**Kick-off: flying-wing observation drone**

Our customer equips pipeline, forestry and search services. It needs a battery-powered flying-wing observation drone to go with its own catapult, ground station and 36 V chargers. Its crews work from rough clearings, so there is no runway. We plan 100 aircraft a year.

**Flight**
- Take-off mass 10 kg, endurance 4 hours.
- Patrol at 65 km/h, dash at 100 km/h; turns and gusts to 4 g.
- Span no more than 3.2 m. Packed for a car, no piece is longer than 1.8 m. Ready to launch in 15 minutes.

**Payload, 1.5 kg with its mounting**
- Stabilised: a zoom camera, 46 x 84 x 50 mm, 230 g, and a thermal imager, 25 g. They look ahead, to either side, from 15° above the horizon to straight down.
- Fixed, looking down: a mapping camera, 54 x 70 x 27 mm, 250 g, with a 30 mm lens.

**Launch and landing**
- The catapult reaches 18 m/s in 2.5 m. Its carriage pushes from behind with two pads 30 mm wide, centred 77 mm either side of the centreline. Until release, a ring of 2.5 mm wire under the belly holds the aircraft back with up to 100 N.
- Touchdown at no more than 5.5 m/s, with the cameras unharmed.
- A short circuit in the main supply must not end in a crash. The crew must be able to isolate the propeller drive from outside.

**Environment:** -25 to +40 °C, dust and light rain.

**Cost:** €4,000 for the airframe, without cameras, electronics, motors and battery.

**Making:** we are a small aircraft and equipment maker with machining, sheet metal, joinery, plastics forming, laser cutting and assembly. Suppliers cover composites, mouldings, castings, extrusions, printing, springs, finishing and circuit boards.

## Design

Positions are in mm behind the nose or from the centreline.

## What sizes the aircraft

1. **Wing area: 0.99 m².** The catapult lets go at 18 m/s. There the wing needs a lift coefficient of 98 N / (0.5 x 1.225 x 18² x 0.99) = 0.50, or 0.54 at the estimated 10.85 kg. The stall limit with the elevons raised for trim has still to be worked out.

2. **Three load cases.**
   - Launch: 18² / (2 x 2.5) = 65 m/s², so 650 N, or 325 N per pad.
   - Flight: 4 g.
   - Recovery: I allow a 10 g shock, 980 N in all.

3. **Span 2.82 m, in three pieces.** A one-piece wing cannot be packed. At the full 3.2 m, a panel with its joining tube would measure about 1.78 m and use up the packing limit. Joints 187.5 mm from the centreline give 1.58 m.

## Coming down without a runway

4. **Parachute and air cushion, not a belly landing.** The head's flat window lies 66 mm below the roll axis and the fuselage only 57 mm, so a sliding landing would run on the window and the launch hook. A flat canopy (drag coefficient 0.8) needs 7.3 m² for 5.5 m/s at 11 kg. An annular one (2.2) of 3.5 m² sinks at √(2 x 108 / (1.225 x 2.2 x 3.5)) = 4.8 m/s and packs into 1.1 litres.

5. **Four bridle legs.** Two pull at the leading edge (205 N each) and two at the rear of the bay (285 N each), which puts their resultant near the centre of gravity. The rear pair pulls on a 7075 sill that also carries the tail past the open bay.

6. **A hatch that needs no holding torque.** The latch pin turns over a tongue that follows its arc for the first 9°. A spring then lifts the front edge 7 mm into the airflow. The hatch swings up, leaves its hinge pin and throws the pilot chute.

7. **Battery under the parachute.** The canopy is repacked after every flight, so the bay is open anyway when the pack is changed.

## A wing that slides together

8. **One 20 x 1.5 mm 7075 joining tube per side.** At 4 g a panel lifts 163 N, centred 0.55 m outboard: 90 N·m over a section modulus of 375 mm³ gives 240 MPa, about half of yield. A 6 mm pin 170 mm behind the tube stops twisting. It takes about 207 N at 4 g and 240 N in the parachute shock, so the shock sizes it. A small link with two M3 screws keeps each panel on.

9. **Formed PC-ABS skins, 0.8 mm, not laminated sandwich.** Sandwich is stiffer for its weight, but 13 skins and covers per aircraft would need hours of handwork. The cost target decides for forming and routing. Thin sheet buckles, so behind the spar foam stringers support it about every 50 mm. 7075 caps on a plywood web carry the bending.

10. **The inner wing stubs are torsion boxes.** In the shock each takes 240 N x 0.170 m + 205 N x 0.163 m = 74 N·m. Plywood webs stand at the bridle and the spar, with shallow bridges where the mapping camera and transmitter need the room.

11. **Elevons on an aramid strip in the lower skin.** It needs no bearings and closes the gap. At 100 km/h and a hinge coefficient of 0.25, the moment is 473 Pa x 0.043 m² x 0.10 m x 0.25 = 0.5 N·m. The servo's 0.82 N·m through levers of 21 and 36 mm gives 1.4 N·m peak, 0.55 rated.

## Cameras in front, propeller behind

12. **Pusher propeller.** A tractor would turn in front of the cameras. The blades fold, and the motor brakes electrically. At 8,000 rpm a 254 mm pitch advances 34 m/s, or 122 km/h. The motor gives 0.8 N·m continuously, 670 W at the shaft. Air enters through the hatch and passes through and round it.

13. **Head with roll, tilt and a small pan axis, all direct drive.** Gears would add backlash to the picture.

| Axis | Unbalance allowed | Torque at 1 g / 4 g | Motor, rated / peak |
|---|---|---|---|
| Roll | 1.4 kg, 10 mm | 0.14 / 0.55 N·m | 0.25 / 0.7 N·m |
| Tilt | 0.41 kg, 5 mm | 0.02 / 0.08 N·m | 0.1 / 0.2 N·m |
| Pan | 0.3 kg, 5 mm | 0.015 / 0.06 N·m | 0.04 / 0.08 N·m |

   The zoom camera sits 8 mm above the tilt axis, which balances the imager, pan motor and plate below it. Roll runs in two bearings whose seats on the shaft are turned in one chucking. Dowels and spigots line up the tilt bearings.

14. **Windows that pass light and heat radiation.** The visor is curved about the tilt axis, so each camera looks through the same curve at every angle, and a cylinder lens cancels it. From 20 to -25 °C the nylon shell shrinks about 0.47 mm more than the 102 mm pane; a silicone bed 1 mm thick with 0.5 mm edges takes that up.

## Power and leads

15. **36 V, 24 Ah lithium-ion pack, 3.1 kg.** Four hours allow 864 / 4 = 216 W. A separate safe bus, fed through diodes from the main supply or a backup battery, keeps autopilot, latch and cushion blower alive. An arming plug in the upper skin isolates the motor.

16. **Leads cross the roll axis in a slip ring** and the tilt axis in a hollow trunnion. Motor leads run beside the battery. A keyed plug at each wing joint floats 0.6 mm, so it carries no load.

## Making, at 100 a year

- Skins, hatch, forward cover and belly door: thermoformed, routed, painted.
- Ribs, webs, bulkheads, floor: laser-cut birch plywood, varnished. Stringers: laser-cut foam. No tools to pay for.
- Nose ring, tail cone, head shell and the frames under the skins: sintered PA12, because most of them join curved and flat seats.
- Head and drive metalwork: mostly turned or milled aluminium. Centre spar and joining tubes: sawn 7075 tube. Spar caps: laser-cut 7075.
- Bought: motors, servos, bearings, slip ring, cameras, windows, blades, electronics, battery, parachute, cushion.

## Assembly and service

1. Glue frames, tray, floor and spar into the lower shell; add nose ring, tail with motor, sill, mapping camera with its cover, and stub webs; close with the upper shell.
2. Build the roll drive and screw it on; add fork, cameras and head shell.
3. Fit transmitter, cushion, power board and belly door.
4. Strap in the battery, pack the parachute, shut hatch and forward cover.
5. Slide on the finished panels, screw down the links, fit the propeller, and put the arming plug in last.

The power board lifts out through the forward cover. The mapping camera comes out with its cover after four quarter-turns. The head comes off after four screws, which are reached with its shell and vent plug off.

## Check against the brief

- **Mass 10 kg:** missed; estimated 10.85 kg. Shock and launch loads rise by 8.5%, for which bridle anchors, sill and push blocks have still to be checked. Sandwich skins would save weight but cost handwork, so I ask the customer: may the excess stay, if the catapult still reaches 18 m/s?
- **Payload 1.5 kg:** missed; about 1.65 kg with the head. The head's metalwork must lose 0.15 kg; its stiffness has then to be checked.
- **Endurance 4 h:** missed; an estimated 220 W gives 3.9 h, without reserve. To land with a tenth of the charge left, power must fall to 0.9 x 216 = 194 W. More twist in the wing could take over the elevons' trim, by an angle still to be worked out; whether that saves the 26 W is to be measured in flight.
- **Patrol and dash:** to be tested. Even if power grew with speed cubed, 220 x (100/65)³ = 801 W stays within the motor's 900 W; whether the continuous 670 W at the shaft is enough has to be measured.
- **4 g:** tube 260 MPa at 10.85 kg; the glued panels are to be load-tested.
- **Span, packing:** met, 2.82 m of 3.2 m and 1.58 m of 1.8 m.
- **15 minutes:** to be tested.
- **View:** the axes reach it, 20° up to 100° down with endless roll. At 15° up the window's top edge covers part of the zoom lens, so that picture is to be tested. To look up ahead, the head must roll half a turn and tilt down instead, with both pictures turned upright. Straight down, the flat pane's front edge crosses the zoom lens; whether it marks the picture must be tested too. The mapping camera's 30 mm lens looks down through a 31 mm hole in its cover.
- **Catapult:** solid blocks in the trailing edge back up the skin at both pads and a hook takes the ring; to be tested.
- **Touchdown speed:** 4.8 m/s by calculation; to be tested.
- **Cameras unharmed:** missed. At 2 kPa the 700 x 300 mm cushion gives 420 N, or 92 J over 220 mm, against about 148 J at 4.8 m/s; the rest depends on pressure rising as it is squeezed. At the permitted 5.5 m/s, 10.85 kg brings 164 J, and its weight 23 J more over the stroke. The pressure must therefore average at least 187 J / 0.046 m³ = 4.1 kPa, which may take a stronger blower. Blower and vents have to be worked out for that within the 10 g shock, and then drop-tested.
- **Supply fault:** the safe bus covers it, as the backup battery runs autopilot, satellite receiver and blower for about 0.7 x 4.4 Wh / 10.8 W = 17 minutes, as it is charged only to 7.9 V; to be tested. Elevons and radio are then dead.
- **Isolation from outside:** met by the arming plug.
- **Temperature:** windows by calculation; the rest to be tested. The battery gives less charge at -25 °C, so how to keep it warm has to be worked out.
- **Dust and rain:** to be tested. The head shell is sealed. Ahead of the front roll bearing a 1 mm gap would let dust in, so a ring of PTFE felt fills it, which takes up no water that could freeze; its drag on the roll motor has to be measured. The wing servos are sealed, because the slots for their pushrods let in dust and rain.
- **Cost:** not costed; the airframe must be priced against the €4,000 before release. Formed skins and untooled laser-cut and printed parts serve it.

One more open point: the aircraft balances about 25 mm further forward than I would like. That is steady, but it needs an estimated 11° of up elevon on patrol and costs power. The lighter head will help a little; which equipment can move aft for the rest is still to be settled.

## Cushion too soft, aircraft too heavy

The model that follows doesn't have the firmer cushion, the lighter head or the wing's extra twist. These, the balance, the stall limit, the battery's warming, the costing, the strength checks at 10.85 kg and the customer's answer on mass hold up its release.

design.py (build123d, millimetres) builds the pieces and their assembly, and ends with product, the parts list, where each made piece names the folder of its shop programs. Its other words: bodies: what moves as one, the first standing still; joins: how the copies of a body hold; joints: a tree, each at 0 in the pose drawn; stops: copies that meet at the end of a range; loops: pins that close a linkage; followers: pushed along until they touch; springs: their two ends; cables: drawn only; order: each copy with the way it comes from, and how far; show: about six seconds of the product at work; yearly: how many are made in a year; spec: the ratings, loads, sizes and flows of such a product; drives: what moves each axis; balances: it walks, flies, swims or balances. Part 1 of 5:

FILE: design.py
"""Flying-wing observation drone. Aircraft frame: x along the left wing, y aft from the nose, z up from the roll axis of the head."""

import functools
import math
from bisect import bisect

from build123d import *


# ---------------------------------------------------------------- skin
HALF_SPAN, JOINT = 1404.5, 187.5
WING_ROOT = (223, 31, 462, 4.5, 50)  # on the centreline: leading edge y and z, chord, trailing edge z, thickness
WING_TIP = (974, -9, 246, -15, 23)
CAMBER, REFLEX = 0.07, 0.85  # low-moment mean line
TRAIL = 1.75  # trailing edge thickness: two skins and their bond line
WALL = 0.8
GLUE = 0.15  # bond line
ROOT_BLEND = 1.3  # between wing and fuselage
PAINT_T, SEALANT = 0.07, 0.1  # on the skin, under screw heads and under fittings
SEAM = 0.4  # round a cover
POD = [  # y, half width, half width of the shoulder that fairs into the wing, bottom, top, widest line, fullness above and below
    (230, 57.5, 57.5, -57, 56, 30, 2, 2.5),
    (256, 57.5, 57.5, -57, 55.5, 29, 2, 2.5),
    (350, 57.5, 96, -57, 55, 22, 2, 2.4),
    (450, 57, 100, -57, 55, 16, 2, 2.3),
    (550, 57, 68, -56, 59.5, 11, 2.1, 2.2),
    (660, 56.5, 56.5, -52.5, 63.5, 6, 2.2, 2.1),
    (790, 52, 52, -44.5, 63.5, -1, 2.1, 2.1),
    (880, 45, 45, -37, 56, -6, 2.1, 2),
    (915, 40.5, 40.5, -31.5, 51, -6, 2.1, 2),
    (955, 32.5, 32.5, -25, 40, 3, 2, 2),
    (985, 28, 28, -21, 35, 7, 2, 2),
    (1060, 23.5, 23.5, -16.5, 30.5, 7, 2, 2),
]
POD_FRONT, POD_REAR, TAIL_END = 240, 900, 1060  # seams of nose ring and tail cone
THRUST_Z = 7
HATCH_EDGE = [(43, 452), (52, 520), (58, 600), (60, 725)]  # half outline, front to rear
HATCH_GAP = 1.0
INLET = (850, 888, 8, 22)  # the motor's air inlet, sunk in the hatch's crown: front and rear y, front and rear width
FORWARD_COVER = (0, 370, 98, 142, 8)  # centre x and y, width, length, corner radius; the power board lifts out through it
FORWARD_SCREW_PITCH = (60, 126)
CUSHION_DOOR = (0, 357.5, 64, 214, 10)
CAMERA_COVER = (-123, 401, 70, 128, 5)
RADIO_PLATE = (-283, 584, 100, 76, 4)
VIDEO_PLATE = (139, 377, 66, 66, 4)
HEAT_PLATE = (0, 829, 26, 76, 3)
SWITCH_HOLE = (-95, 312, 11, 19, 2)
ARMING_Y, ARMING_SOCKET, ARMING_PLUG, ARMING_DEPTH = 315, (12, 20, 16), (8, 15.5, 15), 8
COVER_LAP = 5.5  # frame under the skin
LEDGE, LEDGE_END, DECK_T = 5, 540, 2.5  # under the forward cover and the front of the hatch
SEAL, SEAL_GROOVE = (2, 2.4), (2.6, 1.5)  # width and height of the foam strip and of its groove in the ledge
CATCH_INSET, CATCH_R, CATCH_TIP, CATCH_T, CATCH_GAP = 5, 5.8, 11.5, 3.5, 0.2  # quarter-turn latches in the camera cover
CATCH_RING, CATCH_GROOVE = (6, 1.5), (9.6, 1)  # an O-ring on the spindle, squeezed by a fifth, keeps each where it is turned
CATCH_PIN, CATCH_PIN_DEPTH, CATCH_PIN_TAIL, CATCH_BOSS = (2, 14), 6.4, 2.8, (9.4, 8)  # the cross pin swings over the frame
LENS_AT, LENS_D, HOOD_D = (-120, 426), 30, 46
RADOME = (-123, 368, 62, 16, 3)
BRIDLE_X, BRIDLE_Y, BOSS_D = 171, 327, 9
PITOT_D, PITOT_WALL, PITOT_FROM = 3, 0.8, 287
CORD_HOLE, ANCHOR_FROM, ANCHOR_END, HOSE_STUB = 4, 164, 337, 6  # the bridle is knotted behind its anchor; the hose slips over the pitot tube
INTAKE, INTAKE_D = (352, 211), 6  # for the cushion's blower: y, angle round the fuselage
FLANK_STUDS, FLANK_STUD = [(761, 173), (837, 172), (907, 172)], (5, 2)  # y, angle; diameter, height
FIN = [(1019, -2, 4), (1175, 108, 6), (1214, 111, 8), (1224, 101, 8), (1224, -23, 5), (1030, -23, 8), (1019, -16, 5)]  # y, z, radius
FIN_T, FIN_SCREW_Y = 3, (1036, 1136)
FIN_SLOTS = [(1191, 11, 10, 0), (1191, 3, 10, 0), (1209, -6, 11, 90), *[(1074, z, 7, 0) for z in range(6, 27, 5)]]  # y, z, length, turn
FIN_SLOT_W, FIN_VENT, FIN_VENT_D = 2.4, (1074, -10), 3
FIN_STUD_AT, FIN_CORD_AT = (1184, 41), (1396, 1114)

PLY, HEAVY_PLY = 3, 4
SPAR = 0.2  # share of the chord
CAP_T, CAP_ROOT_W, CAP_TIP_W = 1, 18, 8
INNER_RIB_X = 60.5
ROOT_RIB_X, STUB_RIB_X, TIP_RIB_X = JOINT + 0.1 + HEAVY_PLY / 2, JOINT - 0.1 - HEAVY_PLY / 2, HALF_SPAN - HEAVY_PLY / 2
RIB_X = (400, 580, 760, 944, 1160, 1376)
RIB_WINDOWS = [(0.07, 0.14), (0.24, 0.29), (0.35, 0.42), (0.48, 0.55), (0.61, 0.68), (0.74, 0.81)]  # shares of the chord
RIB_RIM = 5
STRINGER_T, STRINGERS, STRINGER_FROM = 6, (0.32, 0.45, 0.58, 0.71, 0.84), 204  # shares of the chord
TIP_STRINGER, TIP_STRINGER_FROM, RADIO_NOTCH = 0.38, 1075, 18
NOSE_STRIP_END, RIB_NOSE = 9, 12  # behind the leading edge; the strip backs the skins' seam
# Each stub is a torsion box for the parachute's 74 N m: plywood webs at the bridle and the spar, shallow bridges over camera and transmitter, foam stringers behind
STUB_WEB_Y, STUB_BRIDGE_Y, STUB_BRIDGE_DEPTH, STUB_STRINGER_Y = (328, 474.5), (377, 425), 9, (525, 575, 625, 680)
STUB_NOTCH_X, STUB_NOTCH_D, SPAR_DOUBLER = 77, 10, (44, 34)  # the notch passes the wing's lead, and air
PUSH_BLOCK_W, PUSH_BLOCK_SHARES = 30, (0.85, 0.99)  # fills the trailing edge where the catapult's carriage pushes
JOINER_Y, JOINER_Z = 490, 19
JOINER_D, JOINER_WALL, JOINER_IN, JOINER_OUT = 20, 1.5, 170, 200  # engaged in the centre spar and in the panel
SOCKET_D, SOCKET_WALL, SOCKET_L = 22, 0.8, 216
CENTRE_SPAR_D, CENTRE_SPAR_WALL = 24, 1.8
PIN_Y, PIN_D, PIN_L = 660, 6, 20
PLUG_Y, PLUG_W, PLUG_H, PLUG_L = 560, 18, 9, 10
PLUG_FLOAT = 0.6  # three times the joiner's play, so that the plug carries nothing
LINK_Y, LINK_W, LINK_T = 454, 8, 1.5
BLOCK = (10, 14, 8)  # tapped anchor block
LINK_PITCH = 2 * (0.1 + HEAVY_PLY + 0.3) + BLOCK[0]
BULKHEAD_Y = (267.5, 447.5, 504.5, 801.5)
BULKHEAD_TOP = 18
FEED_HOLE, LIMBER_D = (41, -20, 11), 8  # motor leads, whose single bullet plugs pass: x, z, diameter; lets water run to the cushion door
TRAY_Z, TRAY_T, TRAY_W, TAB_W = -19, 2, 96, 30
FLOOR_TOP, FLOOR_END = -34, 770
STRAP_Y, STRAP_W, STRAP_T = (570, 720), 20, 1
SILL_FROM, SILL_RIB_L, SILL_W, SILL_T = 604, 40, 6, 4  # carries the tail across the open parachute bay, from the inner ribs into the cone
CROSSBAR, SILL_EYE, SILL_EYE_D, SILL_EYE_MOUTH = (800.5, 808), (38, 809), 5, 7  # the eyes take the bridle's rear legs
TONGUE_X, TONGUE_END, TAIL_SPIGOT = 30, 920, 31
DOOR_LEDGE, DOOR_FRAME_T = 3, 2.4
HOOK_Y, POST_D, POST_L, POST_SPIGOT = 525, 18, 19, 10
KEEL, KEEL_T = (56, 52), 2  # spreads a blow on the hook over the floor and keeps the post out of the battery
# The hook opens forward and takes a ring of 2.5 wire: it holds the aircraft back on the catapult, whose carriage bears on the push blocks.
HOOK_D, HOOK_SHANK, HOOK_DROP, HOOK_BEND, HOOK_ANGLE, HOOK_PRONG = 4, 16, 3, 6, 112, 13
HOOK_SEAT, HOOK_THREAD = 9, 11  # the plain shank takes the bending, in the post's plain bore
HEAT_PLATE_T = 4

# ---------------------------------------------------------------- elevons; u runs along the hinge, v aft, w up
ELEVON_FROM, ELEVON_TO, HINGE_AT, THROW = 950, 1370, 0.64, 25
HINGE_GAP, END_GAP, END_RELIEF = 1, 2, 2.5
OVERHANG, TOP_GAP = 10, 2  # the upper skin reaches ahead of the hinge and closes the gap
STRIP_W, STRIP_T = 22, 0.3
HINGE_WEB_V, ELEVON_WEB_V = -25, 14.5
LEDGER_V = 1.5  # a ledger on each side carries the hinge from so near its line to the web
ELEVON_RIB_X = (958, 1160, 1362)
ROD_U, HORN_EYE, HORN_T, HORN_FOOT, HORN_END = 32, (2, 36), 2, 22, 44
BED_V, BED_SCREWS = -89, (16, 30)
SERVO_AXIS = (7, 10.5)  # aft of the middle of the four screws and above the skin
SERVO_COVER = (49, -79.5, 60, 55, 3)  # centre u and v, width, length, corner radius
SERVO_COVER_T, CLEVIS_SLOT_W, ROD_SLOT_END = 1.5, 9, -28
SERVO = (30, 10, 36)  # flat wing servo: length, thickness, height along its shaft
SERVO_SHAFT_AT, SERVO_LUG, SERVO_NECK, ARM_L, ARM_T = 9, 5, 4, 21, 2
ROD_D, ROD_THREAD, CLEVIS_L, CLEVIS_W, CLEVIS_BORE, CLEVIS_PIN = 2.5, 9, 17, 6, 7, 2

# ---------------------------------------------------------------- camera head
HEAD_R, HEAD_Y, HEAD_WAIST, HEAD_END, HEAD_END_R, HEAD_WALL = 71, 70, 146, 172, 62, 1.6
WINDOW_R, WINDOW_W, WINDOW_TOP, GLASS_T, WINDOW_LAP, GLASS_BED = 64, 54, 33, 2, 2.5, 0.1
PANE_FROM, PANE_END = 68, 170  # the flat pane laps over the visor, and ends on the shell's chin
SEALANT_T, SEALANT_EDGE = 1, 0.5  # silicone under and round the windows lets the shell shrink and grow
SETTING_PAD, VISOR_PAD_TILTS, PANE_PAD_Y = (1, 4), (0, 75), (90, 160)  # pads on the ledges hold the windows in place while it cures
COLLAR_D, COLLAR_FRONT, COLLAR_REAR = 114, 181, 204
COLLAR_BORE, COLLAR_WALL, COLLAR_BOLTS = 110, 4, 48.5
VISOR_END, VISOR_TONGUE_W, OPENING_END = 138, 48, 150  # the visor runs on inside to this tilt, so that every ray crosses the same curve
BACKPLATE_D, BACKPLATE_FRONT, BACKPLATE_FACE, BACKPLATE_REAR, BACKPLATE_RIM = 118, 156, 167, 169.5, 4
SHELL_SCREW_Y, SHELL_SCREW_R, SHELL_PLAY = 165, 63, 0.3
HEAD_RING, HEAD_RING_Y, RING_LAND_D, RING_LAND_END, RING_GROOVE = (113, 2), 159, 116, 162, (113.2, 2.7)  # O-ring, squeezed by 22 %; its groove's root and width
KEY_HOLE_D, DESICCANT, DESICCANT_Z = 4, (36, 22, 6), 36
FLANGE_D, FLANGE_REAR, FLANGE_BOLTS, PILOT_D = 48, 174, 20, 20
FRONT_BEARING, REAR_BEARING, TILT_BEARING = (30, 42, 7), (20, 32, 7), (12, 21, 5)  # bore, outside, width
SEAT_PLAY = 0.025  # for retaining compound, which lets go at 150 C
FRONT_BEARING_Y, REAR_BEARING_Y, SHAFT_END = 175, 208, 222
DUST_RING = (47, 2, FRONT_BEARING_Y - FLANGE_REAR)  # diameter, wall and thickness; fills the gap between the shaft's flange and the collar
ROLL_MOTOR = (50, 35, 26, 8)  # frameless: stator outside and inside, rotor bore, stack
STACK_Y, END_TURNS = 191, 4
HOUSING_FLANGE, HOUSING_FLANGE_T, HOUSING_PILOT, HOUSING_PILOT_L, HOUSING_BOLTS = 72, 5, 56, 2, 32
RING_NUT_D, RING_NUT_L, MAGNET_SEAT_L = 28, 6, 3
MAGNET_D, MAGNET_BORE, MAGNET_L, READER_R = 35, 23, 4, 20  # the reader's chip lies just outside the magnet's rim
WEB_Y, WEB_T, WEB_OPENING = 232, 2, (0, -7, 72, 86, 22)
CARRIER_W, CARRIER_R, CARRIER_FOOT, CARRIER_LEG, HEAD_PLUG_Z = 63, 17.5, 4, (3, 16), -22  # slip ring, reader, board and plug come off with the head
SLIP_RING_D, SLIP_RING_STUB, SLIP_RING_BOLTS = 12.5, 8, 10
SLEEVE_SEAT, SLEEVE_L, SLEEVE_GRIP = 12, 6, 0.4  # a sponge sleeve turns the slip ring and takes up its offset
ARM_X, FORK_T, FORK_R, FORK_FOOT, FORK_BOLTS, FORK_BOARD_Y = 46, 6, 18, 30, 8, 126
# Two dowels in each foot and a spigot on each end of the tilt motor put its bearings in line with the trunnion's
FORK_DOWEL, FORK_DOWEL_AT, STATOR_SPIGOT, ROTOR_SPIGOT, SPIGOT_PLAY = (2, 8), 12.5, (18, 1.5), (12, 2.5), 0.02
TILT_MOTOR = (35, 14, 14, 11, 2.5)  # diameter, length, bolt radius of stator and rotor, thread
PAN_MOTOR = (28, 14, 9, 9, 2)
FRAME_W, FRAME_DEPTH, FRAME_WALL, FRAME_TOP, FRAME_R = 64, 24, 4, 36, 4.5
ZOOM, ZOOM_Z, ZOOM_BOLTS = (46, 84, 50), 8, (34, 40)
THERMAL, THERMAL_Y, THERMAL_BOLTS = (21, 20, 21), -26, 12
CAMERA_PLATE_T, TRUNNION_BORE = 2, 8.5
CABLE_BUSH, CABLE_BUSH_PROUD = (8.6, 0.4, 26.5), 0.5  # diameter, wall and length; pressed into the trunnion, it keeps the leads off the metal
TILT_RANGE, STOP_PIN, STOP_EAR_R, STOP_SPARE = (-20, 100), (2.5, 24), 3.7, 0.2  # the tilt frame meets one pin at both ends
PAN_STOP, PAN_LUG_L = 7, 36  # so far to either side, a lug of the camera plate meets the tilt frame and keeps the cameras off their leads
CORRECTOR, IMAGER_CORRECTOR = (38, 2), (16, 1.5)  # cylinder lenses of +0.32 and +0.5 dioptre in the tilt plane cancel the curved visor's
THERMAL_LENS_L, VIDEO_JACK, ZOOM_JACK_AT = 8, (3.5, 2), (28, 30)  # an MMCX jack on each camera's right side
CAMERA_PLATE_Z = ZOOM_Z - ZOOM[2] / 2 - CAMERA_PLATE_T / 2
FRAME_FLOOR = CAMERA_PLATE_Z - CAMERA_PLATE_T / 2 - PAN_MOTOR[1]

# ---------------------------------------------------------------- drive
TAIL_WALL = 1.4
RING_D, RING_END, RING_BORE, RING_SPIGOT, RING_MOUTH = 47, 1078, 42.8, 44.6, 30
MOUNT_SCREW_Y, MOUNT_SCREW_ANGLES = 985, (-40, 0, 40, 140, 180, 220)
MOUNT_D, MOUNT_FRONT, MOUNT_STEP, MOUNT_NECK = 50, 979, 991, 36
VENT_R, VENT_D, SIDE_VENT_Y, SIDE_VENT_D = 11, 8.5, 1010, 12  # air through the motor, and round it
MOTOR_Y, MOTOR_D, MOTOR_L, MOTOR_BOLTS, MOTOR_SHAFT, MOTOR_SHAFT_L = 1026, 41, 48, 12.5, 6, 11  # four M3 on a 25 circle
ADAPTER_Y, ADAPTER_D, ADAPTER_STUB, SET_SCREW_Y, DRIVE_PIN_R = 1075, 15, 7, 1081.5, 5.2
YOKE_Y, YOKE, BLADE_PIN_X, BLADE_ROOT = 1089, (56, 15, 12), 22, 8
BLADE_PLAY, SLOT_CORNER = 0.3, 1.3  # between the root and the floor, the back and both cheeks together of its slot
SPINNER_D, SPINNER_L = 16, 17
BLADE = [(30, 7, 6, 12), (40, 15, 5, 33), (54, 26, 3.6, 36), (72, 29, 3, 29), (98, 26, 2.4, 22.5), (125, 19, 1.8, 18), (146, 11, 1.3, 15.5), (158, 3, 0.8, 14.5)]  # radius, chord, thickness, angle of a 10 inch pitch

HATCH_PIN, HATCH_PIN_L = (912, 44), 36  # y, z
CHEEK_T, LEAF_R, LEAF_HOOK, RAMP_END_Z = 3, 3.5, 4, 42
LATCH_AT, LATCH_SWING, LATCH_HOLD = (3, 464, 26), 70, 9  # the keeper follows the pin's arc for the first 9 degrees
GUIDE_Y, GUIDE_T, GUIDE_TIP = 475, 6, (34, 36.5)  # two tapered legs centre the hatch between the ledges
PACK_W, PACK_FROM, PACK_END, POCKET_FLOOR = 94, 545, 886, -16  # the parachute, packed by hand at 0.33 kg a litre
PILOT_CHUTE, PILOT_CHUTE_AT = (38, 34, 26), (-12, 525)
SPRING_AT, SPRING_D, SPRING_WIRE, SPRING_FOOT, SPRING_L, SPRING_FREE = (-18, 469), 8, 0.7, 24, 22, 38
SPRING_COILS = 12
EJECTOR_L, EJECTOR_STROKE, EJECTOR_SPARE = 40, 7, 1  # a sprung M3 screw that lifts the hatch into the airflow
EJECTOR_WASHER = (9, 3.2, 0.8)  # ISO 7093
EJECTOR_Z = SPRING_FOOT + SPRING_L + EJECTOR_WASHER[2]
BRACKET_Z = BULKHEAD_TOP + 0.1
BATTERY_Y, BATTERY_L, CELL_PITCH, CELL_R = 507, 292, 21.5, 11.3  # 10S4P of 21700 cells of 6 Ah, in rows of 3, 4 and 3
CELL_RISE, MAT_T = CELL_PITCH * math.sin(math.radians(60)), 1
BATTERY_Z = FLOOR_TOP + MAT_T + CELL_R + CELL_RISE
BATTERY_TOP = BATTERY_Z + CELL_RISE + CELL_R
HANDLE_L, HANDLE_RISE, HANDLE_FOOT = 80, 14, 15
BATTERY_SOCKET, BATTERY_SOCKET_AT, BATTERY_NOSE = (15.5, 8, 16), (18, 480, 37.3), 8  # XT60, on the centre spar under the hatch
BOARD_T, SPACER_L = 1.6, 4
STANDOFF_M = 3  # both threads, major diameter
STANDOFF_PITCH = 0.5  # thread pitch
STANDOFF_L = 6  # length of the hexagon, the height that it gives
STANDOFF_STUD = 6  # stud length
STANDOFF_AF = 5.5  # width across flats
STANDOFF_DEPTH = 4.5  # female thread depth
POWER_BOARD, POWER_BOARD_HOLES, POWER_BOARD_Y = (84, 100), (75, 91), 384
AXIS_BOARD, AXIS_BOARD_HOLES, ROLL_BOARD_Z = (46, 36), (39, 29), 29
POWER_PLUGS = {
    "battery": (22, 41), "motor": (-22, 41), "autopilot": (-16, -44), "head": (11.5, -44), "cushion": (26.5, -43), "backup": (37, -31), "encoder": (37, -16),
    "throttle": (37, 30), "left wing": (37, 18), "latch": (37, 5), "transmitter": (37, -6), "right wing": (-37, 10), "mapping camera": (-37, -11), "switch": (-37, -29)}
AXIS_PLUGS = {"motor": (-19, 0), "bus in": (19, 0), "bus out": (0, 14), "encoder": (0, -14)}
SENSOR_PLUGS = {"bus": (-19, 0), "zoom": (0, -14), "imager": (0, 14)}
HEAVY_PITCH, HEAVY_HEIGHTS, PLUG_TOP = 7.2, (10, 26), 6  # XT60 contacts, tops of the board's half and of the lead's; height of the small plugs
AUTOPILOT, ENCODER, BACKUP, RECEIVER = (42, 62, 18), (42, 44, 14), (30, 42, 12), (26, 26, 8)
RADIO, TRANSMITTER, CONTROLLER, CONTROLLER_CAN = (70, 46, 14), (42, 42, 12), (32, 56, 12), (10, 20)
MAPPING_CAMERA, MAPPING_Y = (54, 70, 27), 420
CUSHION, CUSHION_BASE_T, CUSHION_BOLT_Y, CUSHION_BOLT_X = (56, 168, 28), 6, (345, 420), 20
RADIO_ANTENNA, RADIO_ANTENNA_X, VIDEO_ANTENNA = (150, 12, 1), 490, (50, 12, 3)
PAD_T = 3

TAP_PILOT = 1.7  # for 2.2 tapping screws
CLEAR = {2: 2.4, 2.5: 2.9, 3: 3.4}
COUNTERSINK = {2: 4.5}
SKIN_HOLE = 3.6  # for M3 and M2.5, drilled square to the plan
AIR = Pos(0, 0, PLY + KEEL_T + POST_L + HOOK_DROP + HOOK_BEND + HOOK_D / 2 - FLOOR_TOP)  # the launch hook is the lowest point
FOOT = (Align.CENTER, Align.CENTER, Align.MIN)
HANG = (Align.CENTER, Align.CENTER, Align.MAX)


# ================================================================ surfaces
def mix(a, b, share):
    return a + (b - a) * share


def foil_point(row, f, side, inset):
    """y and z of a section's upper (1), lower (-1) or mean (0) line at the share f of its chord."""
    y, z, chord, z_trail, thick = row

    def at(f):
        half = 5 * thick * (0.2969 * f**0.5 - 0.126 * f - 0.3516 * f**2 + 0.2843 * f**3 - 0.1036 * f**4) + TRAIL / 2 * f
        return y + chord * f, mix(z, z_trail, f) + CAMBER * chord * f * (1 - f) * (REFLEX - f) + side * half

    (y0, z0), (y1, z1) = at(f), at(f + 1e-9)
    slope, sweep = math.atan2(z1 - z0, y1 - y0), math.atan2(WING_TIP[0] - WING_ROOT[0], HALF_SPAN)
    return y0 + side * inset * math.sin(slope) * (1 - f) / math.cos(sweep), z0 - side * inset * math.cos(slope)


def wing_point(x, f, side, inset=0):
    return (x, *(mix(a, b, abs(x) / HALF_SPAN) for a, b in zip(foil_point(WING_ROOT, f, side, inset), foil_point(WING_TIP, f, side, inset))))


def chord_y(x, f):
    return wing_point(x, f, 0)[1]


def wing_z(x, y, side, inset=0):
    low, high = 0, 1
    for _ in range(22):
        f = (low + high) / 2
        low, high = (f, high) if wing_point(x, f, side, inset)[1] < y else (low, f)
    return wing_point(x, f, side, inset)[2]


def parting_z(x, y):
    """The surface through the chords, on which upper and lower skins meet."""
    (_, y0, z0), (_, y1, z1) = wing_point(x, 0, 0), wing_point(x, 1, 0)
    return mix(z0, z1, (y - y0) / (y1 - y0))


def eased(rows, at):
    """A row between the given ones, on curves that never overshoot them."""
    rates = [[(v - u) / (b[0] - a[0]) for u, v in zip(a, b)] for a, b in zip(rows, rows[1:])]
    slopes = [rates[0], *([2 * p * q / (p + q) if p * q > 0 else 0 for p, q in zip(a, b)] for a, b in zip(rates, rates[1:])), rates[-1]]
    k = min(max(bisect([row[0] for row in rows], at) - 1, 0), len(rows) - 2)
    h = rows[k + 1][0] - rows[k][0]
    t = (at - rows[k][0]) / h
    return [(1 + 2 * t) * (1 - t) ** 2 * a + t * (1 - t) ** 2 * h * p + t * t * (3 - 2 * t) * b + t * t * (t - 1) * h * q for a, b, p, q in zip(rows[k], rows[k + 1], slopes[k], slopes[k + 1])]


@functools.cache
def pod_row(y):
    return eased(POD, y)


def pod_point(y, angle, inset=0, side=-1):
    """A point round the fuselage; side 1 takes the shoulder's width."""

    def at(y, angle):
        _, half, shoulder, bottom, top, mid, upper, lower = pod_row(y)
        c, s = math.cos(math.radians(angle)), math.sin(math.radians(angle))
        high, n = (top - mid, upper) if s > 0 else (bottom - mid, lower)
        r = (abs(c) ** n + abs(s) ** n) ** (-1 / n)
        return Vector((shoulder if side > 0 else half) * r * c, y, mid + high * r * abs(s))

    normal = (at(y + 0.5, angle) - at(y - 0.5, angle)).cross(at(y, angle + 0.5) - at(y, angle - 0.5)).normalized()
    across = Vector(normal.X, 0, normal.Z)
    return at(y, angle) - across * (inset / across.length**2)


def pod_half_width(y, z, inset=0, side=-1):
    _, half, shoulder, bottom, top, mid, upper, lower = pod_row(y)
    half, crown, n = (shoulder, top, upper) if side > 0 else (half, bottom, lower)
    return (half - inset) * (1 - (abs(mid - z) / (abs(mid - crown) - inset)) ** n) ** (1 / n)


def skin_z(x, y, side):
    """Height of the upper (1) or lower (-1) skin; beside the aircraft, of the parting."""
    heights = [parting_z(x, y)]
    if chord_y(x, 0) < y < chord_y(x, 1):
        heights.append(wing_z(x, y, side))
    _, half, shoulder, bottom, top, mid, upper, lower = pod_row(min(max(y, POD[0][0]), TAIL_END))
    half, crown, n = (shoulder, top, upper) if side > 0 else (half, bottom, lower)
    if abs(x) < half:
        heights.append(mix(mid, crown, (1 - abs(x / half) ** n) ** (1 / n)))
    return side * max(side * z for z in heights)


SHARES = [1 - math.cos(math.pi * k / 40) for k in range(21)]  # of the chord, close together round the nose


def curve(points):
    return Edge.make_spline(points, parameters=list(range(len(points))))


def wing_section(x, inset):
    points = [Vector(wing_point(x, f, 1, inset)) for f in SHARES[::-1]] + [Vector(wing_point(x, f, -1, inset)) for f in SHARES[1:]]
    past = [p + Vector(0, 1, 0) for p in (points[-1], points[0]) if inset]  # the room stays open at the trailing edge
    return Wire([curve(points), *Wire.make_polygon([points[-1], *past, points[0]], close=False).edges()])


def stations(x0, x1):
    return [x0, 0, x1] if x0 * x1 < 0 else [x0, x1]


@functools.cache
def wing_body(x0, x1, inset=0):
    return Solid.make_loft([wing_section(x, inset) for x in stations(x0, x1)], ruled=True)


@functools.cache
def wing_room(x0, x1, inset):
    """The wing's inside ahead of the thin trailing edge, for frames that are glued in."""
    shares = [0.8 * (1 - math.cos(math.pi * k / 32)) for k in range(17)]
    wires = []
    for x in stations(x0, x1):
        points = [wing_point(x, f, 1, inset) for f in shares[::-1]] + [wing_point(x, f, -1, inset) for f in shares[1:]]
        wires.append(Wire([curve(points), Edge.make_line(points[-1], points[0])]))
    return Solid.make_loft(wires, ruled=True)


HOOP = range(-90, 270, 15)


def hoop(points):
    return Wire([Edge.make_spline(points, periodic=True, parameters=list(range(len(points) + 1)))])


def pod_hoop(y, inset=0, side=-1):
    return hoop([pod_point(y, angle, inset, side) for angle in HOOP])


def round_hoop(y, radius):
    return hoop([Vector(radius * math.cos(math.radians(angle)), y, radius * math.sin(math.radians(angle))) for angle in HOOP])


@functools.cache
def pod_body(y0, y1, inset=0, side=-1):
    count = max(round((y1 - y0) / 18), 2)
    return Solid.make_loft([pod_hoop(mix(y0, y1, k / count), inset, side) for k in range(count + 1)])


def beyond_parting(x0, x1, side, gap=0.05, y0=POD[0][0] - 30, y1=1260, reach=150):
    """All that lies on one side of the parting."""
    rims = [[(x, y, parting_z(x, y) + side * gap) for y in (y0, y1)] + [(x, y1, side * reach), (x, y0, side * reach)] for x in stations(x0, x1)]
    return Solid.make_loft([Wire.make_polygon(rim) for rim in rims], ruled=True)


def span_box(x0, x1, y0, y1, z0=-100, z1=100):
    return Solid.make_box(x1 - x0, y1 - y0, z1 - z0, Plane((x0, y0, z0)))


def centre_room(side):
    return wing_body(-JOINT - 8, JOINT + 8, WALL).fuse(pod_body(POD_FRONT - 7, POD_REAR + 7, WALL, side))


def root_blend(side):
    """The formed sheet bridges the corner between wing and fuselage."""
    sections, front, rear = [], 610 if side > 0 else 275, chord_y(55, 1) - 1
    count = round((rear - front) / 16)
    for y in (mix(front, rear, k / count) for k in range(count + 1)):
        z = wing_z(57, y, side)
        x, high = pod_half_width(y, z, side=side), z + side * ROOT_BLEND
        sections.append(Wire.make_polygon([(x + ROOT_BLEND, y, z - side * 0.2), (pod_half_width(y, high, side=side) - 0.2, y, high), (x - 0.3, y, z - side * 0.3)]))
    return Solid.make_loft(sections)


@functools.cache
def centre_skin(side):
    """The upper or lower skin of the centre section, before its covers are cut out."""
    with BuildPart() as skin:
        add(wing_body(-JOINT - 6, JOINT + 6))
        add(pod_body(POD_FRONT - 5, POD_REAR + 5, 0, side))
        add(centre_room(side), mode=Mode.SUBTRACT)
        add([handed(root_blend(side), hand) for hand in (1, -1)])
        add(beyond_parting(-JOINT - 10, JOINT + 10, side), mode=Mode.INTERSECT)
        add(span_box(0.1 - JOINT, JOINT - 0.1, POD_FRONT + 0.1, POD_REAR - 0.1), mode=Mode.INTERSECT)
    return skin.part


@functools.cache
def panel_skin(side):
    """The upper or lower skin of the left panel, before the elevon is cut from it."""
    sections = []
    for x in (mix(JOINT + 0.1, HALF_SPAN, k / 8) for k in range(9)):
        outer, inner = ([Vector(wing_point(x, f, side, inset)) for f in SHARES] for inset in (0, WALL))
        for line in (outer, inner):  # the bond line along the leading edge
            line[0] += Vector(0, 0, side * 0.05)
        sections.append(Wire([curve(outer), Edge.make_line(outer[-1], inner[-1]), curve(inner[::-1]), Edge.make_line(inner[0], outer[0])]))
    return Solid.make_loft(sections)


# ================================================================ places
def place(origin, z_dir=(0, 0, 1), x_dir=None):
    z_dir = Vector(z_dir).normalized()
    x_dir = Vector(x_dir or ((1, 0, 0) if abs(z_dir.X) < 0.8 else (0, 1, 0)))
    return Location(Plane(Vector(origin), x_dir - z_dir * x_dir.dot(z_dir), z_dir))


def spot(where, x=0, y=0, z=0):
    return (where * Pos(x, y, z)).position


def mirrored(where, flat=False):
    """The place on the other wing, for a piece that is symmetric about its XZ plane, or flat about its XY plane."""
    plane = Plane(where)
    origin, x_dir, z_dir = (Vector(-v.X, v.Y, v.Z) for v in (plane.origin, plane.x_dir, plane.z_dir))
    return Location(Plane(origin, x_dir, -z_dir if flat else z_dir))


def both(*places, flat=False):
    return [*places, *(mirrored(where, flat) for where in places)]


def on_skin(x, y, side, x_dir=None):
    """A place on the skin, z pointing out of it."""
    slope_x, slope_y = ((skin_z(x + dx, y + dy, side) - skin_z(x - dx, y - dy, side)) / 2 for dx, dy in ((1, 0), (0, 1)))
    return place((x, y, skin_z(x, y, side)), Vector(-slope_x, -slope_y, 1) * side, x_dir)


def on_pod(y, angle):
    """A place on the fuselage's flank, z pointing out of it."""
    at = functools.partial(pod_point, side=1 if angle < 180 else -1)
    return place(at(y, angle), (at(y + 1, angle) - at(y - 1, angle)).cross(at(y, angle + 1) - at(y, angle - 1)))


def on_paint(places, more=0):
    return [where * Pos(0, 0, PAINT_T + more) for where in places]


def aft(y, z=0):
    """On an axis along the fuselage, z pointing aft."""
    return place((0, y, z), (0, 1, 0))


def corners(width, length):
    return [(i * width / 2, j * length / 2) for i in (1, -1) for j in (1, -1)]


def circle_of(radius, angles=(45, 135, 225, 315)):
    return [(radius * math.cos(math.radians(a)), radius * math.sin(math.radians(a))) for a in angles]


def screws_at(where, points, z=0, under=False):
    """Places of screws whose heads bear at height z of a piece, from above or from below."""
    return [where * Pos(x, y, z) * Rot(180 * under, 0, 0) for x, y in points]


def radial(where, radius, angles):
    return [where * Rot(0, 0, angle) * Pos(radius, 0, 0) * Rot(0, 90, 0) for angle in angles]


def rim_points(cover, across, along, inset=3.5):
    """Screws spaced evenly round a cover, about its centre."""
    width, length = cover[2] - 2 * inset, cover[3] - 2 * inset
    return [(width * (i / across - 0.5), length * (j / along - 0.5)) for i in range(across + 1) for j in range(along + 1) if i in (0, across) or j in (0, along)]


def mean_z(x, y):
    return wing_z(x, y, 0)


FLIP = Rot(180, 0, 0)

# wing panel
WEB_FROM, WEB_TO = JOINT + 1.5, HALF_SPAN - 1.5


def web_way(share):
    return Vector(HALF_SPAN, chord_y(HALF_SPAN, share) - chord_y(0, share)).normalized()


def web_place(share):
    """Upright along one share of the chord."""
    return place((WEB_FROM, chord_y(WEB_FROM, share), 0), web_way(share).cross(Vector(0, 0, 1)), web_way(share))


def web_u(share, x):
    return (x - WEB_FROM) / web_way(share).X


SPAR_WAY = web_way(SPAR)
NOSE_ROOT, NOSE_TIP = (Vector(wing_point(x, 0, 0)) for x in (JOINT + 10, HALF_SPAN - 6))
NOSE_STRIP = place(NOSE_ROOT, (NOSE_TIP - NOSE_ROOT).cross(Vector(wing_point(RIB_X[2], 0.01, 0)) - Vector(wing_point(RIB_X[2], 0, 0))), NOSE_TIP - NOSE_ROOT)
CAP_FROM, CAP_TO = JOINT + 9, HALF_SPAN - 7
CAP_INSET = WALL + GLUE + 0.05 + CAP_T / 2


def cap_place(side):
    root, tip = (Vector(wing_point(x, SPAR, side, CAP_INSET)) for x in (CAP_FROM, CAP_TO))
    chordwise = Vector(wing_point(RIB_X[1], SPAR + 0.01, side)) - Vector(wing_point(RIB_X[1], SPAR - 0.01, side))
    return place(root, (tip - root).cross(chordwise), tip - root)


def rib_place(x):
    return place((x, 0, 0), (1, 0, 0), (0, 1, 0))


def crosswise(y):
    """Upright across the fuselage; its y is the aircraft's z."""
    return aft(y) * FLIP


def spanwise(x, y, z):
    return place((x, y, z), (1, 0, 0), (0, 1, 0))


HINGE_IN, HINGE_OUT = (Vector(wing_point(x, HINGE_AT, -1, WALL + GLUE + STRIP_T / 2)) for x in (ELEVON_FROM, ELEVON_TO))
HINGE_WAY, HINGE_L = (HINGE_OUT - HINGE_IN).normalized(), (HINGE_OUT - HINGE_IN).length
HINGE = place(HINGE_IN, HINGE_WAY.cross(Vector(wing_point(RIB_X[4], HINGE_AT + 0.01, -1)) - Vector(wing_point(RIB_X[4], HINGE_AT - 0.01, -1))), HINGE_WAY)
HINGE_PLAN = place((HINGE_IN.X, HINGE_IN.Y, 0), (0, 0, 1), HINGE_WAY)
LEDGER = HINGE * Pos(0, 0, STRIP_T / 2 + 0.05 + PLY / 2)


def plan(u, v):
    return tuple(spot(HINGE_PLAN, u, v))[:2]


def hinge_y(x, v):
    """Where the line v aft of the hinge crosses the station x."""
    way = Plane(HINGE_PLAN).x_dir
    return HINGE_IN.Y + (x - HINGE_IN.X) * way.Y / way.X + v / way.X


def hinge_web_place(v):
    return HINGE_PLAN * Pos(0, v, 0) * Rot(90, 0, 0)


BED_FOOT = on_skin(*plan(ROD_U, BED_V), -1)
BED = place(BED_FOOT.position, HINGE_WAY.cross(HINGE_WAY.cross(Plane(BED_FOOT).z_dir)), HINGE_WAY)
BED = BED * Pos(ROD_U - (BED.position - HINGE_IN).dot(HINGE_WAY), 0, 0)  # in the pushrod's plane, z pointing into the wing
SERVO_PIVOT = BED * Pos(0, *SERVO_AXIS)
SERVO_CASE = SERVO_PIVOT * place((ARM_T / 2 + SERVO_NECK, 0, 0), (-1, 0, 0), (0, 1, 0))
SERVO_ARM = SERVO_PIVOT * place((0, 0, 0), (-1, 0, 0), (0, 0, 1))
SERVO_LUGS = [(x, -SERVO[2] / 2) for x in (-SERVO_SHAFT_AT - SERVO_LUG / 2, SERVO[0] - SERVO_SHAFT_AT + SERVO_LUG / 2)]
LUG_T = 1.5


def lug_screws(case, up):
    return [place(spot(case, x, 0, z) + Vector(up) * (LUG_T / 2), up, Plane(case).z_dir) for x, z in SERVO_LUGS]


SERVO_SCREWS = lug_screws(SERVO_CASE, Plane(BED).z_dir)
BED_SCREW_PLACES = [on_skin(*plan(ROD_U + u, BED_V + v), -1) for u, v in corners(*BED_SCREWS)]
SERVO_LID = on_skin(*plan(*SERVO_COVER[:2]), 1, HINGE_WAY) * Pos(0, 0, -0.2 - SERVO_COVER_T / 2)
SERVO_LID_HOLES = rim_points(SERVO_COVER, 1, 1)
SERVO_LID_SCREWS = screws_at(SERVO_LID, SERVO_LID_HOLES, SERVO_COVER_T / 2)
HORN = HINGE * place((ROD_U, 0, 0), (1, 0, 0), (0, 1, 0))
ARM_EYE_AT, HORN_EYE_AT = spot(SERVO_ARM, ARM_L), spot(HORN, *HORN_EYE)
ROD_WAY, ROD_CENTRES = (HORN_EYE_AT - ARM_EYE_AT).normalized(), (HORN_EYE_AT - ARM_EYE_AT).length
ROD_L = round(ROD_CENTRES - 2 * (CLEVIS_L - CLEVIS_BORE) - 2)
ROD = place((ARM_EYE_AT + HORN_EYE_AT) / 2 - ROD_WAY * (ROD_L / 2), ROD_WAY, HINGE_WAY)
CLEVISES = [place(ARM_EYE_AT, ROD_WAY, HINGE_WAY), place(HORN_EYE_AT, -ROD_WAY, HINGE_WAY)]
CLEVIS_PINS = [place(eye - HINGE_WAY * (CLEVIS_W / 2), HINGE_WAY) for eye in (ARM_EYE_AT, HORN_EYE_AT)]

LINK = on_skin(JOINT, LINK_Y, 1) * Pos(0, 0, PAINT_T + SEALANT + LINK_T / 2)
LINK_HOLES = [(-LINK_PITCH / 2, 0), (LINK_PITCH / 2, 0)]
LINK_SCREWS = screws_at(LINK, LINK_HOLES, LINK_T / 2)
LINK_BLOCKS = screws_at(LINK, LINK_HOLES, -LINK_T / 2 - PAINT_T - SEALANT - WALL - GLUE)
PIN_Z, PLUG_Z = mean_z(JOINT, PIN_Y), mean_z(JOINT, PLUG_Y)
DOUBLERS = [spanwise(JOINT + way * (0.1 + 1.5 * HEAVY_PLY), PIN_Y, PIN_Z) for way in (-1, 1)]
STUB_FROM, STUB_TO = INNER_RIB_X + PLY / 2, STUB_RIB_X - HEAVY_PLY / 2  # between the ribs' faces
SPAR_DOUBLERS = [spanwise(x, JOINER_Y, JOINER_Z) for x in (STUB_FROM + HEAVY_PLY / 2, STUB_TO - HEAVY_PLY / 2)]
FIN_HOLES = [(y, round(mean_z(HALF_SPAN, y), 1)) for y in FIN_SCREW_Y]
FIN_SCREWS = [spanwise(HALF_SPAN + FIN_T, y, z) for y, z in FIN_HOLES]
FIN_BLOCKS = [place((HALF_SPAN - HEAVY_PLY, y, z), (1, 0, 0), (0, 0, 1)) for y, z in FIN_HOLES]

# covers and fittings of the centre section
RADIO_SEAT, VIDEO_SEAT = (on_skin(*cover[:2], -1) for cover in (RADIO_PLATE, VIDEO_PLATE))
PLATE_T = 1
RADIO_HOLES, VIDEO_HOLES = rim_points(RADIO_PLATE, 3, 3), rim_points(VIDEO_PLATE, 2, 2)
RADIO_BOLTS, VIDEO_BOLTS = corners(RADIO[0] - 10, RADIO[1] - 10), corners(TRANSMITTER[0] - 14, TRANSMITTER[1] - 14)
CAMERA_COVER_T = 1.6
CATCH_CORNERS = rim_points(CAMERA_COVER, 1, 1, CATCH_INSET)
CATCH_SEATS = [on_skin(CAMERA_COVER[0] + x, CAMERA_COVER[1] + y, -1, (0, y, 0)) for x, y in CATCH_CORNERS]  # x along the shut pin
CATCH_WAYS = [-1 if x * y > 0 else 1 for x, y in CATCH_CORNERS]  # each pin opens toward the cover's middle
CATCH_PIN_SEAT = spanwise(-CATCH_PIN_TAIL, 0, -CATCH_PIN_DEPTH)
CATCH_BED = CATCH_PIN_DEPTH - CATCH_PIN[0] / 2 - 0.05
MAPPING_SEAT = place((CAMERA_COVER[0], MAPPING_Y, skin_z(*LENS_AT, -1) + 8.5))
LENS_FRONT = -14
RADOME_SEAT = on_skin(*RADOME[:2], -1) * Pos(0, 0, -0.6)
VIDEO_ANTENNA_SEAT = RADOME_SEAT * Pos(0, 0, -2.2) * FLIP
SWITCH_SEAT = on_skin(*SWITCH_HOLE[:2], -1) * Pos(0, 0, PAINT_T + SEALANT)
ARMING_HOLE = (-INNER_RIB_X - PLY / 2 - 0.1 - ARMING_SOCKET[0] / 2, ARMING_Y, *ARMING_SOCKET[:2], 2)  # in the skin, far from the propeller
ARMING_SEAT = Pos(*ARMING_HOLE[:2], skin_z(ARMING_HOLE[0], ARMING_Y + ARMING_SOCKET[1] / 2, 1) + 0.5)
FORWARD_SCREWS = [on_skin(x, FORWARD_COVER[1] + y, 1) for x, y in corners(*FORWARD_SCREW_PITCH)]
POT_MAGNET, POT_THREAD, STRIKER_T = (6, 11.5), 7, 6  # two cling to steel strikers until the swelling cushion pushes the door off
DOOR_SCREWS = [on_skin(0, y + way * (PLY / 2 + GLUE + BLOCK[1] / 2), -1) for y, way in zip(BULKHEAD_Y, (-1, 1))]
DOOR_MAGNETS = [where * Pos(0, 0, -WALL - GLUE) for where in DOOR_SCREWS]
STRIKERS = [where * Pos(0, 0, -POT_MAGNET[1]) for where in DOOR_MAGNETS]
BRIDLE_SCREW = on_skin(BRIDLE_X, BRIDLE_Y, -1)
BRIDLE_NOSE = Vector(wing_point(BRIDLE_X, 0, 0))
INSERT_DEPTH = Pos(0, 0, -WALL - GLUE - 0.05)  # an insert's face, from the head of a screw that bears on the skin
HEAT_SEAT = on_skin(*HEAT_PLATE[:2], -1) * Pos(0, 0, 0.2 - HEAT_PLATE_T / 2)
POST = Pos(0, HOOK_Y, FLOOR_TOP - PLY - KEEL_T - POST_L)
INTAKE_HOLE = [(on_pod(*INTAKE) * Pos(0, 0, 1), INTAKE_D, 3)]
SILL = place((0, 0, parting_z(50, 0) - GLUE - SILL_T / 2), (0, parting_z(50, 0) - parting_z(50, 1), 1))

# electrics
TRAY_TOP = TRAY_Z + TRAY_T / 2
POWER_SEAT = Pos(0, POWER_BOARD_Y, TRAY_TOP + STANDOFF_L)
POWER_HOLES, AXIS_HOLES = corners(*POWER_BOARD_HOLES), corners(*AXIS_BOARD_HOLES)
AUTOPILOT_SEAT, BACKUP_SEAT = Pos(-24, 301, TRAY_TOP + PAD_T), Pos(26, 300, TRAY_TOP)
BATTERY_PLUG_SEAT = aft(*BATTERY_SOCKET_AT[1:]) * Pos(BATTERY_SOCKET_AT[0], 0, BATTERY_SOCKET[2])  # where plug and socket meet
RADIO_ANTENNA_SEAT = mirrored(web_place(STRINGERS[3]) * Pos(web_u(STRINGERS[3], RADIO_ANTENNA_X), wing_point(RADIO_ANTENNA_X, STRINGERS[3], 0)[2], STRINGER_T / 2))  # far from all metal
TRANSMITTER_SEAT = VIDEO_SEAT * FLIP
ENCODER_SEAT = TRANSMITTER_SEAT * Pos(0, 0, TRANSMITTER[2])  # both give their heat to the grey plate
RECEIVER_SEAT = Pos(0, 284, 50) * FLIP
CUSHION_SEAT = Pos(0, CUSHION_DOOR[1], TRAY_Z - TRAY_T / 2) * FLIP
CUSHION_BOLTS = [(way * CUSHION_BOLT_X, y) for way in (1, -1) for y in CUSHION_BOLT_Y]
CUSHION_LEAD = (8, 330)
LATCH_CASE = place((LATCH_AT[0] + ARM_T / 2 + SERVO_NECK, *LATCH_AT[1:]), (-1, 0, 0), (0, -1, 0))
LATCH_ARM = place(LATCH_AT, (-1, 0, 0), (0, 0, 1))
LATCH_SCREWS = lug_screws(LATCH_CASE, (0, 0, 1))

# camera head
GIMBAL = Pos(0, HEAD_Y, 0)
FORK_ARM = place((ARM_X, HEAD_Y, 0), (1, 0, 0), (0, 1, 0))

FORK_HOLES, FORK_DOWELS = (corners(2 * ARM_X + FORK_T, 2 * half) for half in (FORK_BOLTS, FORK_DOWEL_AT))
FORK_BOARD = FORK_ARM * Pos(FORK_BOARD_Y - HEAD_Y, 0, -SPACER_L) * FLIP
FORK_BOARDS = [FORK_BOARD, GIMBAL * Rot(0, 180, 0) * GIMBAL.inverse() * FORK_BOARD]
ROLL_BOARD = aft(WEB_Y + WEB_T + SPACER_L, ROLL_BOARD_Z)
TILT_MOTOR_SEAT = FORK_ARM * FLIP
PAN_MOTOR_SEAT = GIMBAL * Pos(0, 0, FRAME_FLOOR)
CAMERA_PLATE = GIMBAL * Pos(0, 0, CAMERA_PLATE_Z)
ZOOM_SEAT, ZOOM_BACK = CAMERA_PLATE * Pos(0, 0, CAMERA_PLATE_T / 2), aft(ZOOM[1] / 2, ZOOM[2] / 2)
SENSOR_BOARD = ZOOM_SEAT * ZOOM_BACK * Pos(0, 0, SPACER_L)
THERMAL_SEAT, THERMAL_FRONT = CAMERA_PLATE * Pos(0, THERMAL_Y, -CAMERA_PLATE_T / 2), aft(-THERMAL[1] / 2 - THERMAL_LENS_L, -THERMAL[2] / 2)
ZOOM_JACK, THERMAL_JACK = place((-ZOOM[0] / 2, *ZOOM_JACK_AT), (-1, 0, 0)), place((-THERMAL[0] / 2, 0, -THERMAL[2] / 2), (-1, 0, 0))
STOP_R = (FRAME_DEPTH + STOP_PIN[0]) / 2 / math.cos(math.radians((TILT_RANGE[1] - TILT_RANGE[0]) / 2 + STOP_SPARE))
(STOP_AT,) = circle_of(STOP_R, [sum(TILT_RANGE) / 2])
PAN_LUG_X = (FRAME_W / 2 - FRAME_WALL) * math.cos(math.radians(PAN_STOP)) - FRAME_DEPTH / 2 * math.sin(math.radians(PAN_STOP))
THERMAL_HOLES = [(way * THERMAL_BOLTS / 2, THERMAL_Y) for way in (1, -1)]
SHELL_SCREW_ANGLES = range(0, 360, 60)
HOUSING_ANGLES = (0, 90, 180, 270)
COLLAR_INSIDE_Y = COLLAR_FRONT + COLLAR_WALL
CARRIER_Y = COLLAR_INSIDE_Y + HOUSING_FLANGE_T
HEAD_PLUG_SEAT = aft(WEB_Y + WEB_T, HEAD_PLUG_Z) * FLIP
SLIP_RING_HOLES = circle_of(SLIP_RING_BOLTS, (0, 180))
READER_SEAT = aft(SHAFT_END + 3.5, READER_R) * FLIP

# drive
YOKE_SEAT = aft(YOKE_Y, THRUST_Z)
BLADE_PIN_Z = YOKE[2] / 2
BLADES = [YOKE_SEAT * Rot(0, 0, turn) * Pos(BLADE_PIN_X, 0, BLADE_PIN_Z) for turn in (0, 180)]
SLOT_WALL = BLADE_ROOT / 2 + BLADE_PLAY  # floor and back, from the pivot
BLADE_OVERRUN = math.degrees(math.acos(BLADE_ROOT / 2 / math.hypot(SLOT_WALL, BLADE_PIN_Z)) - math.atan2(BLADE_PIN_Z, SLOT_WALL))  # until the shank meets their edges
BLADE_RANGE = [round(-BLADE_OVERRUN, 1), round(90 + BLADE_OVERRUN, 1)]
MOUNT_SCREW_R = 27.5


# ================================================================ outlines of the cuts in the skins, seen from above
def cover_outline(cover, grow=0):
    x, y, width, length, radius = cover
    with BuildSketch() as outline:
        with Locations((x, y)):
            RectangleRounded(width + 2 * grow, length + 2 * grow, max(radius + grow, 1))
    return outline.sketch


def hole_outlines(points, diameter):
    with BuildSketch() as holes:
        with Locations(*[tuple(p)[:2] for p in points]):
            Circle(diameter / 2)
    return holes.sketch


def under(screws):
    return [where.position for where in screws]


def hatch_outline(gap=0):
    edge = [(x + gap, y - gap * (k == 0)) for k, (x, y) in enumerate(HATCH_EDGE)]
    edge.append((edge[-1][0], POD_REAR - HATCH_GAP + 10 * gap))
    with BuildSketch() as outline:
        Polygon(*edge, *[(-x, y) for x, y in edge[::-1]], align=None)
        fillet(outline.vertices().sort_by(Axis.Y)[:2], max(4 + gap, 1))
    return outline.sketch


def inlet_outline():
    front, rear, narrow, wide = INLET
    with BuildSketch() as outline:
        Polygon((narrow / 2, front), (wide / 2, rear), (-wide / 2, rear), (-narrow / 2, front), align=None)
        fillet(outline.vertices(), 2)
    return outline.sketch


def bridle_notches():
    with BuildSketch() as notches:
        with Locations(*[(way * BRIDLE_X, BRIDLE_NOSE.Y - 4) for way in (1, -1)]):
            RectangleRounded(BOSS_D + 0.6, 20, 2)
    return notches.sketch


def bridle_exits():
    return [(way * (HATCH_EDGE[0][0] + 4), HATCH_EDGE[0][1] + 9) for way in (1, -1)]


def upper_shell_cuts():
    holes = [(way * BRIDLE_X, BRIDLE_Y) for way in (1, -1)]
    return [hatch_outline(HATCH_GAP) + hole_outlines(bridle_exits(), 7), cover_outline(FORWARD_COVER, SEAM), bridle_notches(), hole_outlines(holes, CORD_HOLE), cover_outline(ARMING_HOLE, GLUE), hole_outlines(under(both(LINK_SCREWS[0])), SKIN_HOLE)]


def lower_shell_cuts():
    covers = [cover_outline(cover, SEAM) for cover in (CUSHION_DOOR, CAMERA_COVER, VIDEO_PLATE)]
    return [*covers, cover_outline(HEAT_PLATE, GLUE), cover_outline(SWITCH_HOLE), bridle_notches(), hole_outlines([(0, HOOK_Y)], POST_D + 0.3), hole_outlines(under(both(BRIDLE_SCREW)), 4)]


def elevon_outline(side):
    front, relief = (-OVERHANG, END_RELIEF) if side > 0 else (HINGE_GAP / 2, 0)
    x0, x1 = ELEVON_FROM + relief, ELEVON_TO - relief
    with BuildSketch() as outline:
        Polygon((x0, hinge_y(x0, front)), (x1, hinge_y(x1, front)), (ELEVON_TO, chord_y(ELEVON_TO, 1) + 4), (ELEVON_FROM, chord_y(ELEVON_FROM, 1) + 4), align=None)
        fillet(outline.vertices(), 1.5)
    return outline.sketch


def elevon_bay(side):
    front = -OVERHANG - TOP_GAP if side > 0 else -HINGE_GAP / 2
    x0, x1 = ELEVON_FROM - END_GAP, ELEVON_TO + END_GAP
    with BuildSketch() as outline:
        Polygon((x0, hinge_y(x0, front)), (x1, hinge_y(x1, front)), (x1, chord_y(x1, 1) + 15), (x0, chord_y(x0, 1) + 15), align=None)
        fillet(outline.vertices(), 1.8)
    return outline.sketch


def horn_slot():
    with BuildSketch(HINGE_PLAN) as slot:
        with Locations((ROD_U, HORN_FOOT / 2)):
            SlotOverall(HORN_FOOT + 7, 3.6, rotation=90)
    return slot.sketch


def servo_opening():
    u, v, width, length, radius = SERVO_COVER
    with BuildSketch(HINGE_PLAN) as opening:
        with Locations((u, v)):
            RectangleRounded(width + 2 * SEAM, length + 2 * SEAM, radius + SEAM)
        with Locations((ROD_U, ROD_SLOT_END - 20)):
            SlotOverall(40, 5.6, rotation=90)
    return opening.sketch


def panel_cuts(side, hand):
    """Cuts in a wing skin, as they lie on the left wing; hand is 1 for the left wing, -1 for the right."""
    if side > 0:
        return [elevon_bay(side), servo_opening(), hole_outlines(under(LINK_SCREWS[1:]), SKIN_HOLE), hole_outlines([FIN_CORD_AT], 3)]
    radio = [cover_outline((-RADIO_PLATE[0], *RADIO_PLATE[1:]), SEAM)] if hand < 0 else []
    return [elevon_bay(side), hole_outlines(under(BED_SCREW_PLACES), SKIN_HOLE), *radio]


def prism(outline, z0=-100, z1=100):
    return Part([Solid.extrude(face.moved(Pos(0, 0, z0)), (0, 0, z1 - z0)) for face in outline.faces()])


def trimmed(skin, cuts=(), keep=None, hand=1):
    with BuildPart() as piece:
        add(skin)
        if keep:
            add(prism(keep), mode=Mode.INTERSECT)
        for cut in cuts:
            add(prism(cut), mode=Mode.SUBTRACT)
    return handed(piece.part, hand)


def handed(left, hand):
    return left if hand > 0 else left.mirror(Plane.YZ)


# ================================================================ formed skins
def make_upper_shell():
    return trimmed(centre_skin(1), upper_shell_cuts())


def make_lower_shell():
    return bored(trimmed(centre_skin(-1), lower_shell_cuts()), INTAKE_HOLE)


def make_hatch():
    return trimmed(centre_skin(1), [inlet_outline()], hatch_outline())


def make_forward_cover():
    return trimmed(centre_skin(1), [hole_outlines(under(FORWARD_SCREWS), SKIN_HOLE)], cover_outline(FORWARD_COVER))


def make_cushion_door():
    return trimmed(centre_skin(-1), [hole_outlines(under(DOOR_SCREWS), SKIN_HOLE)], cover_outline(CUSHION_DOOR))


def make_wing_skin(side, hand):
    return trimmed(panel_skin(side), panel_cuts(side, hand), hand=hand)


def make_elevon_skin(side, hand):
    return trimmed(panel_skin(side), [horn_slot()] if side > 0 else [], elevon_outline(side), hand)


# ================================================================ flat pieces, each about its middle plane
def flat_piece(outline, thickness):
    with BuildPart() as piece:
        extrude(outline.moved(Pos(0, 0, -thickness / 2)), thickness, dir=(0, 0, 1))
    return piece.part


def arcs_through(points):
    return [Edge.make_three_point_arc(*points[k : k + 3]) for k in range(0, len(points) - 2, 2)]


def rib_z(x, thickness, y, side, inset=WALL + GLUE):
    """The edge of a square-cut rib, which must clear the swept skin with both its faces."""
    return side * min(side * wing_z(x + way * thickness / 2, y, side, inset) for way in (1, -1))


def rib_blank(x, thickness, front=None, rear=None):
    front, rear = front or chord_y(x, 0.015) + thickness / 2, rear or chord_y(x, 0.93)
    spots = [mix(front, rear, (k / 14) ** 1.8) for k in range(15)]
    upper, lower = ([Vector(y, rib_z(x, thickness, y, side)) for y in spots] for side in (1, -1))
    return Face(Wire([*arcs_through(lower), Edge.make_line(lower[-1], upper[-1]), *arcs_through(upper[::-1]), Edge.make_line(upper[0], lower[0])]))


def cap_width(x):
    return mix(CAP_ROOT_W, CAP_TIP_W, (x - CAP_FROM) / (CAP_TO - CAP_FROM))


def crossing_width(share, passing, own):
    """Of a square-cut slot that lets another piece pass at a slant."""
    return (passing + own * web_way(share).Y) / web_way(share).X + 0.2
